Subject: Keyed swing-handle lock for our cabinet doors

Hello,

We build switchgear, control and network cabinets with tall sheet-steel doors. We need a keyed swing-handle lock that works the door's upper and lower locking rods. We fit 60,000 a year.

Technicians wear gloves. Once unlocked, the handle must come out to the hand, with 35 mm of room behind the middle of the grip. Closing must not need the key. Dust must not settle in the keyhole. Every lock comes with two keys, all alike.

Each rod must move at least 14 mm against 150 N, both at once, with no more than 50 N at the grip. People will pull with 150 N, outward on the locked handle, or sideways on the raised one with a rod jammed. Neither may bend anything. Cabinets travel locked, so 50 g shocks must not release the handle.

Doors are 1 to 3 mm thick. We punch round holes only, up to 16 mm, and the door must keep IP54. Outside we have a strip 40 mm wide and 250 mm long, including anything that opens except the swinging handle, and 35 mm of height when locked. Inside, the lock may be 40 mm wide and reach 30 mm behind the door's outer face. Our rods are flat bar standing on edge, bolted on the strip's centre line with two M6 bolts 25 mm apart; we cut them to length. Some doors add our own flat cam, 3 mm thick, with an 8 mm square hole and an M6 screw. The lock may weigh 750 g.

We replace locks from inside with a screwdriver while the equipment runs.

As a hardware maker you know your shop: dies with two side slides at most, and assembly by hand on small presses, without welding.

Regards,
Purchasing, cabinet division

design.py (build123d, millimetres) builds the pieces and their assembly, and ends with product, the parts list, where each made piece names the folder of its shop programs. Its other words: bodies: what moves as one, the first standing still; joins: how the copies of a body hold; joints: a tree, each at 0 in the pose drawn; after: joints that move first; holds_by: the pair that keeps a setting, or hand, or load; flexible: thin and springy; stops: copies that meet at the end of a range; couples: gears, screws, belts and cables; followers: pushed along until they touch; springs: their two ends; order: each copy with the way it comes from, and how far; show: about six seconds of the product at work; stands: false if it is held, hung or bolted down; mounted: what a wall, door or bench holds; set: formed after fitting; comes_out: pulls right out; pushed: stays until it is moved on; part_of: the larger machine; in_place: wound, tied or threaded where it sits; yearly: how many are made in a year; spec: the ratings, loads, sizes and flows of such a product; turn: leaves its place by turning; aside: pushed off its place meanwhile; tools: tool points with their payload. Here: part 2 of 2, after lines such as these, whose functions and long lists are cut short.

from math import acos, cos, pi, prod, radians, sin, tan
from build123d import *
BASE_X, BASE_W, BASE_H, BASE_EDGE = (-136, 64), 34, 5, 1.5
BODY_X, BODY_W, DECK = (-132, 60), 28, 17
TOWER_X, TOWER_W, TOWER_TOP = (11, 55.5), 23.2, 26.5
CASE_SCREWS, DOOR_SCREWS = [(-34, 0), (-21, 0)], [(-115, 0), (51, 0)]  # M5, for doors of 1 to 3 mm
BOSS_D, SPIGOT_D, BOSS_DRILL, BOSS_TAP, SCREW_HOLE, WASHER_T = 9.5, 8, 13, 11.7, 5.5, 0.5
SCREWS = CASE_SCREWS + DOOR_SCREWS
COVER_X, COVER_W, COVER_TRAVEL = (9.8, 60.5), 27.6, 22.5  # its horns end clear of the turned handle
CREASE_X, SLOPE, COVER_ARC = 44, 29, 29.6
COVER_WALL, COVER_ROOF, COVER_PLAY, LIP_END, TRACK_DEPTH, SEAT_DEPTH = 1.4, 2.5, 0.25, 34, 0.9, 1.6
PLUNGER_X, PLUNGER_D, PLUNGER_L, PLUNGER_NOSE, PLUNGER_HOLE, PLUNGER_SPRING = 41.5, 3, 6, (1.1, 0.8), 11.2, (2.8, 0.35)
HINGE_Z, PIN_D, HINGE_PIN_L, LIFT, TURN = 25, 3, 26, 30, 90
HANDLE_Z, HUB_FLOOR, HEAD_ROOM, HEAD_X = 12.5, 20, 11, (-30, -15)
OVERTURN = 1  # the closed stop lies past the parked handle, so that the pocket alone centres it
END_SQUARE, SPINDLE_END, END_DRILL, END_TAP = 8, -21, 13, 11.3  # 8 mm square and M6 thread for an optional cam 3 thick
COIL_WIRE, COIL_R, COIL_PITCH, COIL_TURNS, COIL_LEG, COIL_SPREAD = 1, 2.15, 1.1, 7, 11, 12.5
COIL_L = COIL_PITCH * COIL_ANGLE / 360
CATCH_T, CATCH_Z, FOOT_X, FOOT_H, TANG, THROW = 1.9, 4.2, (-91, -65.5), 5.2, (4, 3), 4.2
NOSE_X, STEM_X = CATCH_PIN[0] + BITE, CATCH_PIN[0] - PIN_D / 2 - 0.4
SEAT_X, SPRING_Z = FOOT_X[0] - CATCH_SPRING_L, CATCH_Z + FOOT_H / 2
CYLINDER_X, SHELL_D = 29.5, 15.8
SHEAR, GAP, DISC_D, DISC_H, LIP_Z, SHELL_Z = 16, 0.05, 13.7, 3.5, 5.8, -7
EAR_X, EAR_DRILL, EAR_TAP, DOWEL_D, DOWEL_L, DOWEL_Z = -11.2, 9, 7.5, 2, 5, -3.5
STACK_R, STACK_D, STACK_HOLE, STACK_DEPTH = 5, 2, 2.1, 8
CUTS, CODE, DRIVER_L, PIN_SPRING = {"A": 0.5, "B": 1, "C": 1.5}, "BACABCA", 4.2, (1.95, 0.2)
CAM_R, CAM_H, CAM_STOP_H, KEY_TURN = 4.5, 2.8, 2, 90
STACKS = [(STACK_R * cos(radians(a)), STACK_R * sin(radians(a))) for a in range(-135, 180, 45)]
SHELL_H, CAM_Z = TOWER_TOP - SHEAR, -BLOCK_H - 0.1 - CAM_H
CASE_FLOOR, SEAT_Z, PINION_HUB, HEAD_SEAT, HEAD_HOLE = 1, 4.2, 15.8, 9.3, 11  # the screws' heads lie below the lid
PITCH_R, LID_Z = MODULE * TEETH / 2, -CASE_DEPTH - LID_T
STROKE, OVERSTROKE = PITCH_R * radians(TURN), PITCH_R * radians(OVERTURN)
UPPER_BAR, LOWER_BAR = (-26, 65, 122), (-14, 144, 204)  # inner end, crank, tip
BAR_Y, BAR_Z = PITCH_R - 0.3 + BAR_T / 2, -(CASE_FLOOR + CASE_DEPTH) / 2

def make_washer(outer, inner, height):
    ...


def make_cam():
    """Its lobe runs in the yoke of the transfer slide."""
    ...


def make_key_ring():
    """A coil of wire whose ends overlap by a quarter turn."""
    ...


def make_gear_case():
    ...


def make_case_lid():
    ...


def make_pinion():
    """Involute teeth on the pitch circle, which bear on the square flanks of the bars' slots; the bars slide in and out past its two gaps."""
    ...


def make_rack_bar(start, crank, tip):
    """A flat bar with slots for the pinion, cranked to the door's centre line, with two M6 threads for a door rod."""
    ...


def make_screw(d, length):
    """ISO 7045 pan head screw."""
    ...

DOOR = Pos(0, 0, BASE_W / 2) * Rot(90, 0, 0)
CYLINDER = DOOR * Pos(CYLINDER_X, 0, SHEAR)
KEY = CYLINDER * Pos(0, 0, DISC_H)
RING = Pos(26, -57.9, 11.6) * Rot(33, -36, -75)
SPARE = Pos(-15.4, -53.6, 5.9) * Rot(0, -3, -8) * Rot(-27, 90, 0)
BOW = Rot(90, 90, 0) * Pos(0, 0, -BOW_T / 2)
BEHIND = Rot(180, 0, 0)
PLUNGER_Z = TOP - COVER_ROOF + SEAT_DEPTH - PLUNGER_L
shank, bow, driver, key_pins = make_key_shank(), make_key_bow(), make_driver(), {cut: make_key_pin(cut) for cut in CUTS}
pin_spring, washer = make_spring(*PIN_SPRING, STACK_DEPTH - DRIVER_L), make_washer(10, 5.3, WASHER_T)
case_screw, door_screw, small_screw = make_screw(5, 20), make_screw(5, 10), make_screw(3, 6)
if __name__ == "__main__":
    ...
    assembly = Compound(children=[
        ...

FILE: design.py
        *[CYLINDER * Pos(x, y, -STACK_DEPTH) * pin_spring for x, y in STACKS],  # Pin spring
        CYLINDER * Pos(0, 0, CAM_Z) * make_cam(),  # Cam-1
        CYLINDER * Pos(EAR_X, 0, SHELL_Z) * BEHIND * small_screw,  # Cylinder screw-1
        *[place * shank for place in (KEY, SPARE)],  # Key shank
        *[place * BOW * bow for place in (KEY, SPARE)],  # Key bow
        RING * make_key_ring(),  # Key ring-1
        DOOR * BEHIND * make_gear_case(),  # Gear case-1
        DOOR * Pos(0, 0, LID_Z) * make_case_lid(),  # Case lid-1
        DOOR * Pos(0, 0, BAR_Z) * make_pinion(),  # Pinion-1

        DOOR * Pos(0, 0, BAR_Z) * make_rack_bar(*UPPER_BAR),  # Upper rack bar-1
        DOOR * Pos(0, 0, BAR_Z) * Rot(0, 0, 180) * make_rack_bar(*LOWER_BAR),  # Lower rack bar-1
        *[DOOR * Pos(x, y, z) * BEHIND * washer for (x, y), z in zip(SCREWS, (-HEAD_SEAT, -HEAD_SEAT, 0, 0))],  # Lock washer
        *[DOOR * Pos(x, y, -HEAD_SEAT - WASHER_T) * BEHIND * case_screw for x, y in CASE_SCREWS],  # Case screw
        *[DOOR * Pos(x, y, -WASHER_T) * BEHIND * door_screw for x, y in DOOR_SCREWS],  # Door screw
        DOOR * Pos(0, 0, SPINDLE_END) * BEHIND * make_washer(12, 6.4, WASHER_T),  # Rear washer-1
        DOOR * Pos(0, 0, SPINDLE_END - WASHER_T) * BEHIND * make_screw(6, 10),  # Rear screw-1
    ])


def at(x, y, z):
    """A point of the door's frame in the product's."""
    return list((DOOR * Pos(x, y, z)).position)


def made(folder, material, finish):
    return {"folder": folder, "material": material, "finish": finish}


ALONG, OUT, IN, UP = [1, 0, 0], [0, -1, 0], [0, 1, 0], [0, 0, 1]
BEIGE, BLACK = "#e4ddc6", "#1b1b1c"
STACK_NUMBERS = range(1, len(STACKS) + 1)
KEY_PINS = [f"Key pin {cut}-{CODE[:n].count(cut)}" for n, cut in zip(STACK_NUMBERS, CODE)]
DRIVERS, PIN_SPRINGS = ([f"{name}-{n}" for n in STACK_NUMBERS] for name in ("Driver", "Pin spring"))
KEY_OUT, GRIP_X = 25, -95

product = {
    "name": "Swing handle rod lock",
    "yearly": 60000,
    "stands": False,
    "mounted": ["Housing-1"],  # the door is clamped between the housing's spigots and the gear case; drawn without it
    "part_of": "cabinet door",
    "pieces": {
        "Housing": made("housing", "zinc", BEIGE + " paint"),
        "Base": made("base", "ABS", "#ddd4b6 plastic"),
        "Gasket": made("gasket", "foam", "black rubber"),
        "Cover": made("cover", "zinc", BEIGE + " paint"),
        "Plunger": made("plunger", "brass C360", "brass"),
        "Plunger spring": made("plunger_spring", "stainless steel 304", "steel"),
        "Hub": made("hub", "zinc", BLACK + " paint"),
        "Handle": made("handle", "zinc", BLACK + " paint"),
        "Handle spring": made("handle_spring", "stainless spring steel 301", "stainless steel"),
        "Hinge pin": made("hinge_pin", "alloy steel 42CrMo4", "zinc steel"),
        "Catch pin": made("catch_pin", "alloy steel 42CrMo4", "zinc steel"),
        "Catch": made("catch", "steel C45", "zinc steel"),
        "Catch spring": made("catch_spring", "stainless steel 304", "steel"),
        "Transfer slide": made("transfer_slide", "steel DC01", "zinc steel"),
        "Cylinder shell": made("cylinder_shell", "zinc", "chrome"),
        "Plug": made("plug", "zinc", "chrome") | {"set": True},
        "Pin block": made("pin_block", "zinc", "zinc"),
        **{f"Key pin {cut}": made(f"key_pin_{cut.lower()}", "brass C360", "brass") for cut in CUTS},
        "Driver": made("driver", "brass C360", "brass"),
        "Pin spring": made("pin_spring", "stainless steel 304", "steel"),
        "Cam": made("cam", "sintered steel", "zinc steel"),
        "Key shank": made("key_shank", "zinc", "chrome"),
        "Key bow": made("key_bow", "steel DC01", "chrome") | {"set": True},
        "Key ring": made("key_ring", "stainless spring steel 301", "stainless steel"),
        "Gear case": made("gear_case", "zinc", "chrome") | {"set": True},
        "Case lid": made("case_lid", "steel DC01", "zinc steel"),
        "Pinion": made("pinion", "sintered steel", "steel"),
        "Upper rack bar": made("upper_rack_bar", "structural steel S355", "zinc steel"),
        "Lower rack bar": made("lower_rack_bar", "structural steel S355", "zinc steel"),
        "O-ring": {"bought": "ORING 11.5x1.5", "material": "rubber NBR"},
        # It presses with about 40 N; drawn as a flat ring that fills its gap
        "Wave washer": {"bought": "wave spring washer 14.2 x 19 x 0.3, 1.0 free", "material": "stainless spring steel 301", "finish": "steel", "grams": 0.3, "flexible": True},
        "Shim washer": {"bought": "shim washer DIN 988 14 x 20 x 0.5", "material": "stainless steel 304", "finish": "steel", "grams": 0.6},
        "Circlip": {"bought": "circlip DIN 471 14 x 1", "material": "spring steel", "finish": "zinc steel", "grams": 0.6, "flexible": True},
        "Block pin": {"bought": "ISO2338 2x5"},
        "Cylinder screw": {"bought": "ISO7045 M3x6"},
        "Base screw": {"bought": "ISO7045 M3x6"},
        "Case screw": {"bought": "ISO7045 M5x20"},
        "Door screw": {"bought": "ISO7045 M5x10"},
        "Lock washer": {"bought": "DIN137 M5"},
        "Rear washer": {"bought": "DIN137 M6"},
        "Rear screw": {"bought": "ISO7045 M6x10", "finish": "zinc steel"},
    },
    "bodies": {
        "frame": ["Housing-1"],
        "cover": ["Cover-1"],
        "plunger": ["Plunger-1"],
        "hub": ["Hub-1", "Hinge pin-1", "O-ring-1", "Wave washer-1", "Shim washer-1", "Circlip-1", "Pinion-1", "Rear washer-1", "Rear screw-1", "Handle spring-1"],
        "handle": ["Handle-1", "Catch pin-1"],
        "catch": ["Catch-1"],
        "slide": ["Transfer slide-1"],
        "plug": ["Plug-1", "Cam-1"],
        "key": ["Key shank-1", "Key bow-1", "Key ring-1", "Key shank-2", "Key bow-2"],
        **{f"key pin {n}": [name] for n, name in zip(STACK_NUMBERS, KEY_PINS)},
        **{f"driver {n}": [name] for n, name in zip(STACK_NUMBERS, DRIVERS)},
        "upper bar": ["Upper rack bar-1"],
        "lower bar": ["Lower rack bar-1"],
    },
    "joins": [
        ["Hinge pin-1", "Hub-1", "press"], ["Catch pin-1", "Handle-1", "press"], ["Block pin-1", "Pin block-1", "press"],
        ["Cylinder screw-1", "Housing-1", "glue"],  # the glue is thread locker
        ["Gasket-1", "Housing-1", "press"], ["Plug-1", "Cam-1", "stake"], ["Gear case-1", "Case lid-1", "stake"],
        *[[f"Key bow-{n}", f"Key shank-{n}", "stake"] for n in (1, 2)],
        *[["Key ring-1", f"Key bow-{n}", "linked"] for n in (1, 2)],
    ],
    "joints": [
        # The hand turns the key both ways and draws it only at 0, where the drivers then lock the plug
        {"name": "key turn", "type": "hinge", "on": "frame", "moves": "plug", "at": at(CYLINDER_X, 0, SHEAR), "axis": OUT, "range": [0, KEY_TURN], "holds_by": "hand"},
        {"name": "key out", "type": "slide", "on": "plug", "moves": "key", "at": at(CYLINDER_X, 0, TOWER_TOP), "axis": OUT, "range": [0, KEY_OUT], "comes_out": True, "holds_by": "hand"},
        *[{"name": f"key pin {n}", "type": "slide", "on": "plug", "moves": f"key pin {n}", "at": at(CYLINDER_X + x, y, SHEAR), "axis": OUT, "range": [0, LIP_Z - DISC_H - CUTS[cut]]}
          for n, (x, y), cut in zip(STACK_NUMBERS, STACKS, CODE)],
        *[{"name": f"driver {n}", "type": "slide", "on": "frame", "moves": f"driver {n}", "at": at(CYLINDER_X + x, y, SHEAR), "axis": OUT, "range": [0, LIP_Z - DISC_H - CUTS[cut]]}
          for n, (x, y), cut in zip(STACK_NUMBERS, STACKS, CODE)],
        {"name": "slide", "type": "slide", "on": "frame", "moves": "slide", "at": at(0, 0, CATCH_Z), "axis": ALONG, "range": [-THROW, 0]},
        {"name": "catch", "type": "slide", "on": "frame", "moves": "catch", "at": at(STEM_X, 0, SPRING_Z), "axis": ALONG, "range": [-THROW, 0]},
        {"name": "turn", "type": "hinge", "on": "frame", "moves": "hub", "at": at(0, 0, DECK), "axis": OUT, "range": [-OVERTURN, TURN],
         "after": {"key turn": KEY_TURN, "lift": LIFT}, "holds_by": ["Wave washer-1", "Housing-1"]},
        {"name": "lift", "type": "hinge", "on": "hub", "moves": "handle", "at": at(0, 0, HINGE_Z), "axis": UP, "range": [0, LIFT],
         "after": {"key turn": KEY_TURN}, "holds_by": ["Catch-1", "Catch pin-1"]},
        {"name": "upper bar", "type": "slide", "on": "frame", "moves": "upper bar", "at": at(0, BAR_Y, BAR_Z), "axis": ALONG, "range": [-STROKE, OVERSTROKE]},
        {"name": "lower bar", "type": "slide", "on": "frame", "moves": "lower bar", "at": at(0, -BAR_Y, BAR_Z), "axis": ALONG, "range": [-OVERSTROKE, STROKE]},
        {"name": "cover", "type": "slide", "on": "frame", "moves": "cover", "at": at(CREASE_X, 0, DECK), "axis": ALONG, "range": [-COVER_TRAVEL, 0],
         "after": {"key out": KEY_OUT}, "holds_by": ["Plunger-1", "Cover-1"]},
        {"name": "plunger", "type": "slide", "on": "frame", "moves": "plunger", "at": at(PLUNGER_X, 0, TOWER_TOP), "axis": OUT, "range": [TRACK_DEPTH - SEAT_DEPTH, 0]},
    ],
    "stops": [
        {"joint": "lift", "at": LIFT, "between": ["Handle-1", "Hub-1"]},
        *[{"joint": "turn", "at": end, "between": ["Hub-1", "Housing-1"]} for end in (-OVERTURN, TURN)],
        *[{"joint": "key turn", "at": end, "between": ["Cam-1", "Pin block-1"]} for end in (0, KEY_TURN)],
        *[{"joint": "cover", "at": end, "between": ["Cover-1", "Plunger-1"]} for end in (-COVER_TRAVEL, 0)],
    ],
    "couples": [
        {"follows": "upper bar", "drive": "turn", "ratio": -STROKE / TURN, "between": ["Upper rack bar-1", "Pinion-1"]},
        {"follows": "lower bar", "drive": "turn", "ratio": STROKE / TURN, "between": ["Lower rack bar-1", "Pinion-1"]},
    ],

    "followers": [
        {"joint": "slide", "between": ["Transfer slide-1", "Cam-1"], "pushed": True},
        {"joint": "catch", "between": ["Catch-1", "Transfer slide-1", "Catch pin-1"], "toward": 1},
        {"joint": "plunger", "between": ["Plunger-1", "Cover-1"], "toward": 1},
        *[{"joint": f"key pin {n}", "between": [pin, "Key shank-1"], "toward": 1} for n, pin in zip(STACK_NUMBERS, KEY_PINS)],
        *[{"joint": f"driver {n}", "between": [driver, *KEY_PINS, "Plug-1"], "toward": 1} for n, driver in zip(STACK_NUMBERS, DRIVERS)],
    ],
    "springs": [
        {"copy": "Handle spring-1", "from": ["hub", at(-COIL_LEG * cos(radians(COIL_SPREAD)), COIL_L / 2, HUB_FLOOR + COIL_WIRE / 2)],
         "to": ["handle", at(-COIL_LEG, -COIL_L / 2, HINGE_Z + COIL_R)]},
        {"copy": "Catch spring-1", "from": ["catch", at(FOOT_X[0], 0, SPRING_Z)], "to": ["frame", at(SEAT_X, 0, SPRING_Z)]},
        {"copy": "Plunger spring-1", "from": ["frame", at(PLUNGER_X, 0, TOWER_TOP - PLUNGER_HOLE)], "to": ["plunger", at(PLUNGER_X, 0, PLUNGER_Z)]},
        *[{"copy": spring, "from": ["frame", at(CYLINDER_X + x, y, SHEAR - STACK_DEPTH)], "to": [f"driver {n}", at(CYLINDER_X + x, y, SHEAR - DRIVER_L)]}
          for n, spring, (x, y) in zip(STACK_NUMBERS, PIN_SPRINGS, STACKS)],
    ],
    "order": [
        {"put": ["Housing-1"]},
        {"group": "grip", "steps": [
            {"put": ["Handle-1"]},
            {"put": ["Catch pin-1"], "from": UP, "travel": 20},
            {"put": ["Handle spring-1"], "from": IN, "travel": 20},
            {"put": ["Hub-1"], "from": IN, "travel": 20},
            {"put": ["Hinge pin-1"], "from": UP, "travel": 30}]},
        {"put": ["@grip"], "from": OUT, "travel": 50},
        *[{"put": [ring], "from": IN, "travel": 32} for ring in ("Wave washer-1", "Shim washer-1", "Circlip-1", "O-ring-1")],
        {"group": "cylinder", "steps": [
            {"put": ["Pin block-1"]},
            {"put": PIN_SPRINGS, "from": OUT, "travel": 10},
            {"put": DRIVERS, "from": OUT, "travel": 10},
            {"put": ["Plug-1"], "from": OUT, "travel": 16},
            {"put": KEY_PINS, "from": OUT, "travel": 12},
            {"put": ["Cylinder shell-1"], "from": OUT, "travel": 20},
            {"put": ["Block pin-1"], "from": [-1, 0, 0], "travel": 12},
            {"put": ["Cam-1"], "from": IN, "travel": 6}]},
        {"put": ["@cylinder"], "from": IN, "travel": 30},
        {"put": ["Cylinder screw-1"], "from": IN, "travel": 15},
        {"group": "latch", "steps": [{"put": ["Catch-1"]}, {"put": ["Catch spring-1"], "from": [-1, 0, 0], "travel": 6}]},
        {"put": ["@latch"], "path": [[-THROW, 0, 0], [0, 45, 0]]},
        {"put": ["Transfer slide-1"], "from": IN, "travel": 30},
        {"put": ["Base-1"], "from": IN, "travel": 30},
        {"put": ["Base screw-1", "Base screw-2"], "from": IN, "travel": 10},
        {"put": ["Gasket-1"], "from": IN, "travel": 25},
        {"put": ["Lock washer-3", "Lock washer-4"], "from": IN, "travel": 5},
        {"put": ["Door screw-1", "Door screw-2"], "from": IN, "travel": 15},
        {"put": ["Plunger spring-1"], "from": OUT, "travel": 15},
        {"put": ["Plunger-1"], "from": OUT, "travel": 10},
        {"put": ["Cover-1"], "from": ALONG, "travel": 35, "aside": {"Plunger-1": [0, SEAT_DEPTH + 0.4, 0]}},
        {"group": "gearbox", "steps": [
            {"group": "drive", "steps": [{"put": ["Pinion-1"]}, {"put": ["Upper rack bar-1"], "from": UP, "travel": 20}, {"put": ["Lower rack bar-1"], "from": [0, 0, -1], "travel": 20}]},
            {"put": ["@drive"]},
            {"put": ["Gear case-1"], "from": OUT, "travel": 16},
            {"put": ["Case lid-1"], "from": IN, "travel": 10}]},
        {"put": ["@gearbox"], "from": IN, "travel": 22},
        {"put": ["Lock washer-1", "Lock washer-2", "Rear washer-1"], "from": IN, "travel": 10},
        {"put": ["Case screw-1", "Case screw-2", "Rear screw-1"], "from": IN, "travel": 28},
        {"group": "keys", "steps": [
            {"put": ["Key shank-1"]},
            {"put": ["Key bow-1"], "from": OUT, "travel": 10},
            {"group": "spare key", "steps": [{"put": ["Key shank-2"]}, {"put": ["Key bow-2"], "from": list(SPARE.z_axis.direction), "travel": 10}]},
            {"put": ["@spare key"], "from": [-1, 0, 0], "travel": 20},
            {"put": ["Key ring-1"], "in_place": "opened"}]},
        {"put": ["@keys"], "from": OUT, "travel": KEY_OUT},
    ],
    "spec": {
        "size": [UPPER_BAR[-1] + LOWER_BAR[-1], None, BASE_W],
        "grams": 670,
        "ip": 54,  # gasket and O-ring seal the door's holes; what enters the housing drains outside the door
        "mates": [["Housing-1", "M5"], ["Hub-1", "M6"]],
        "swap": {"pull": OUT, "grip": "Handle-1", "tools": True,
                 "undo": ["Rear screw-1", "Case screw-1", "Case screw-2", "Door screw-1", "Door screw-2"]},
        "work": [{"drive": "turn", "by": "hand", "out": bar, "travel": 15, "newtons": 150} for bar in ("upper bar", "lower bar")]
        + [{"drive": "key turn", "by": "finger", "out": "catch", "travel": THROW, "newtons": 8}],
        "loads": [{"joint": "turn", "newton_metres": 12}, {"joint": "key turn", "newton_metres": 1},  # a hand's full force on grip and key
                  {"on": "Handle-1", "newtons": 150, "way": OUT, "at": at(GRIP_X, 0, DECK + 4)}],
    },
    "show": [
        {"move": {"key turn": KEY_TURN}, "seconds": 0.8}, {"move": {"lift": LIFT}, "seconds": 0.5}, {"move": {"turn": TURN}, "seconds": 1.2},
        {"move": {"turn": 0}, "seconds": 1}, {"move": {"key turn": 0}, "seconds": 0.6}, {"move": {"lift": 0}, "seconds": 0.7},
        {"move": {"key out": KEY_OUT}, "seconds": 0.6}, {"move": {"cover": -COVER_TRAVEL}, "seconds": 0.7},
    ],
}
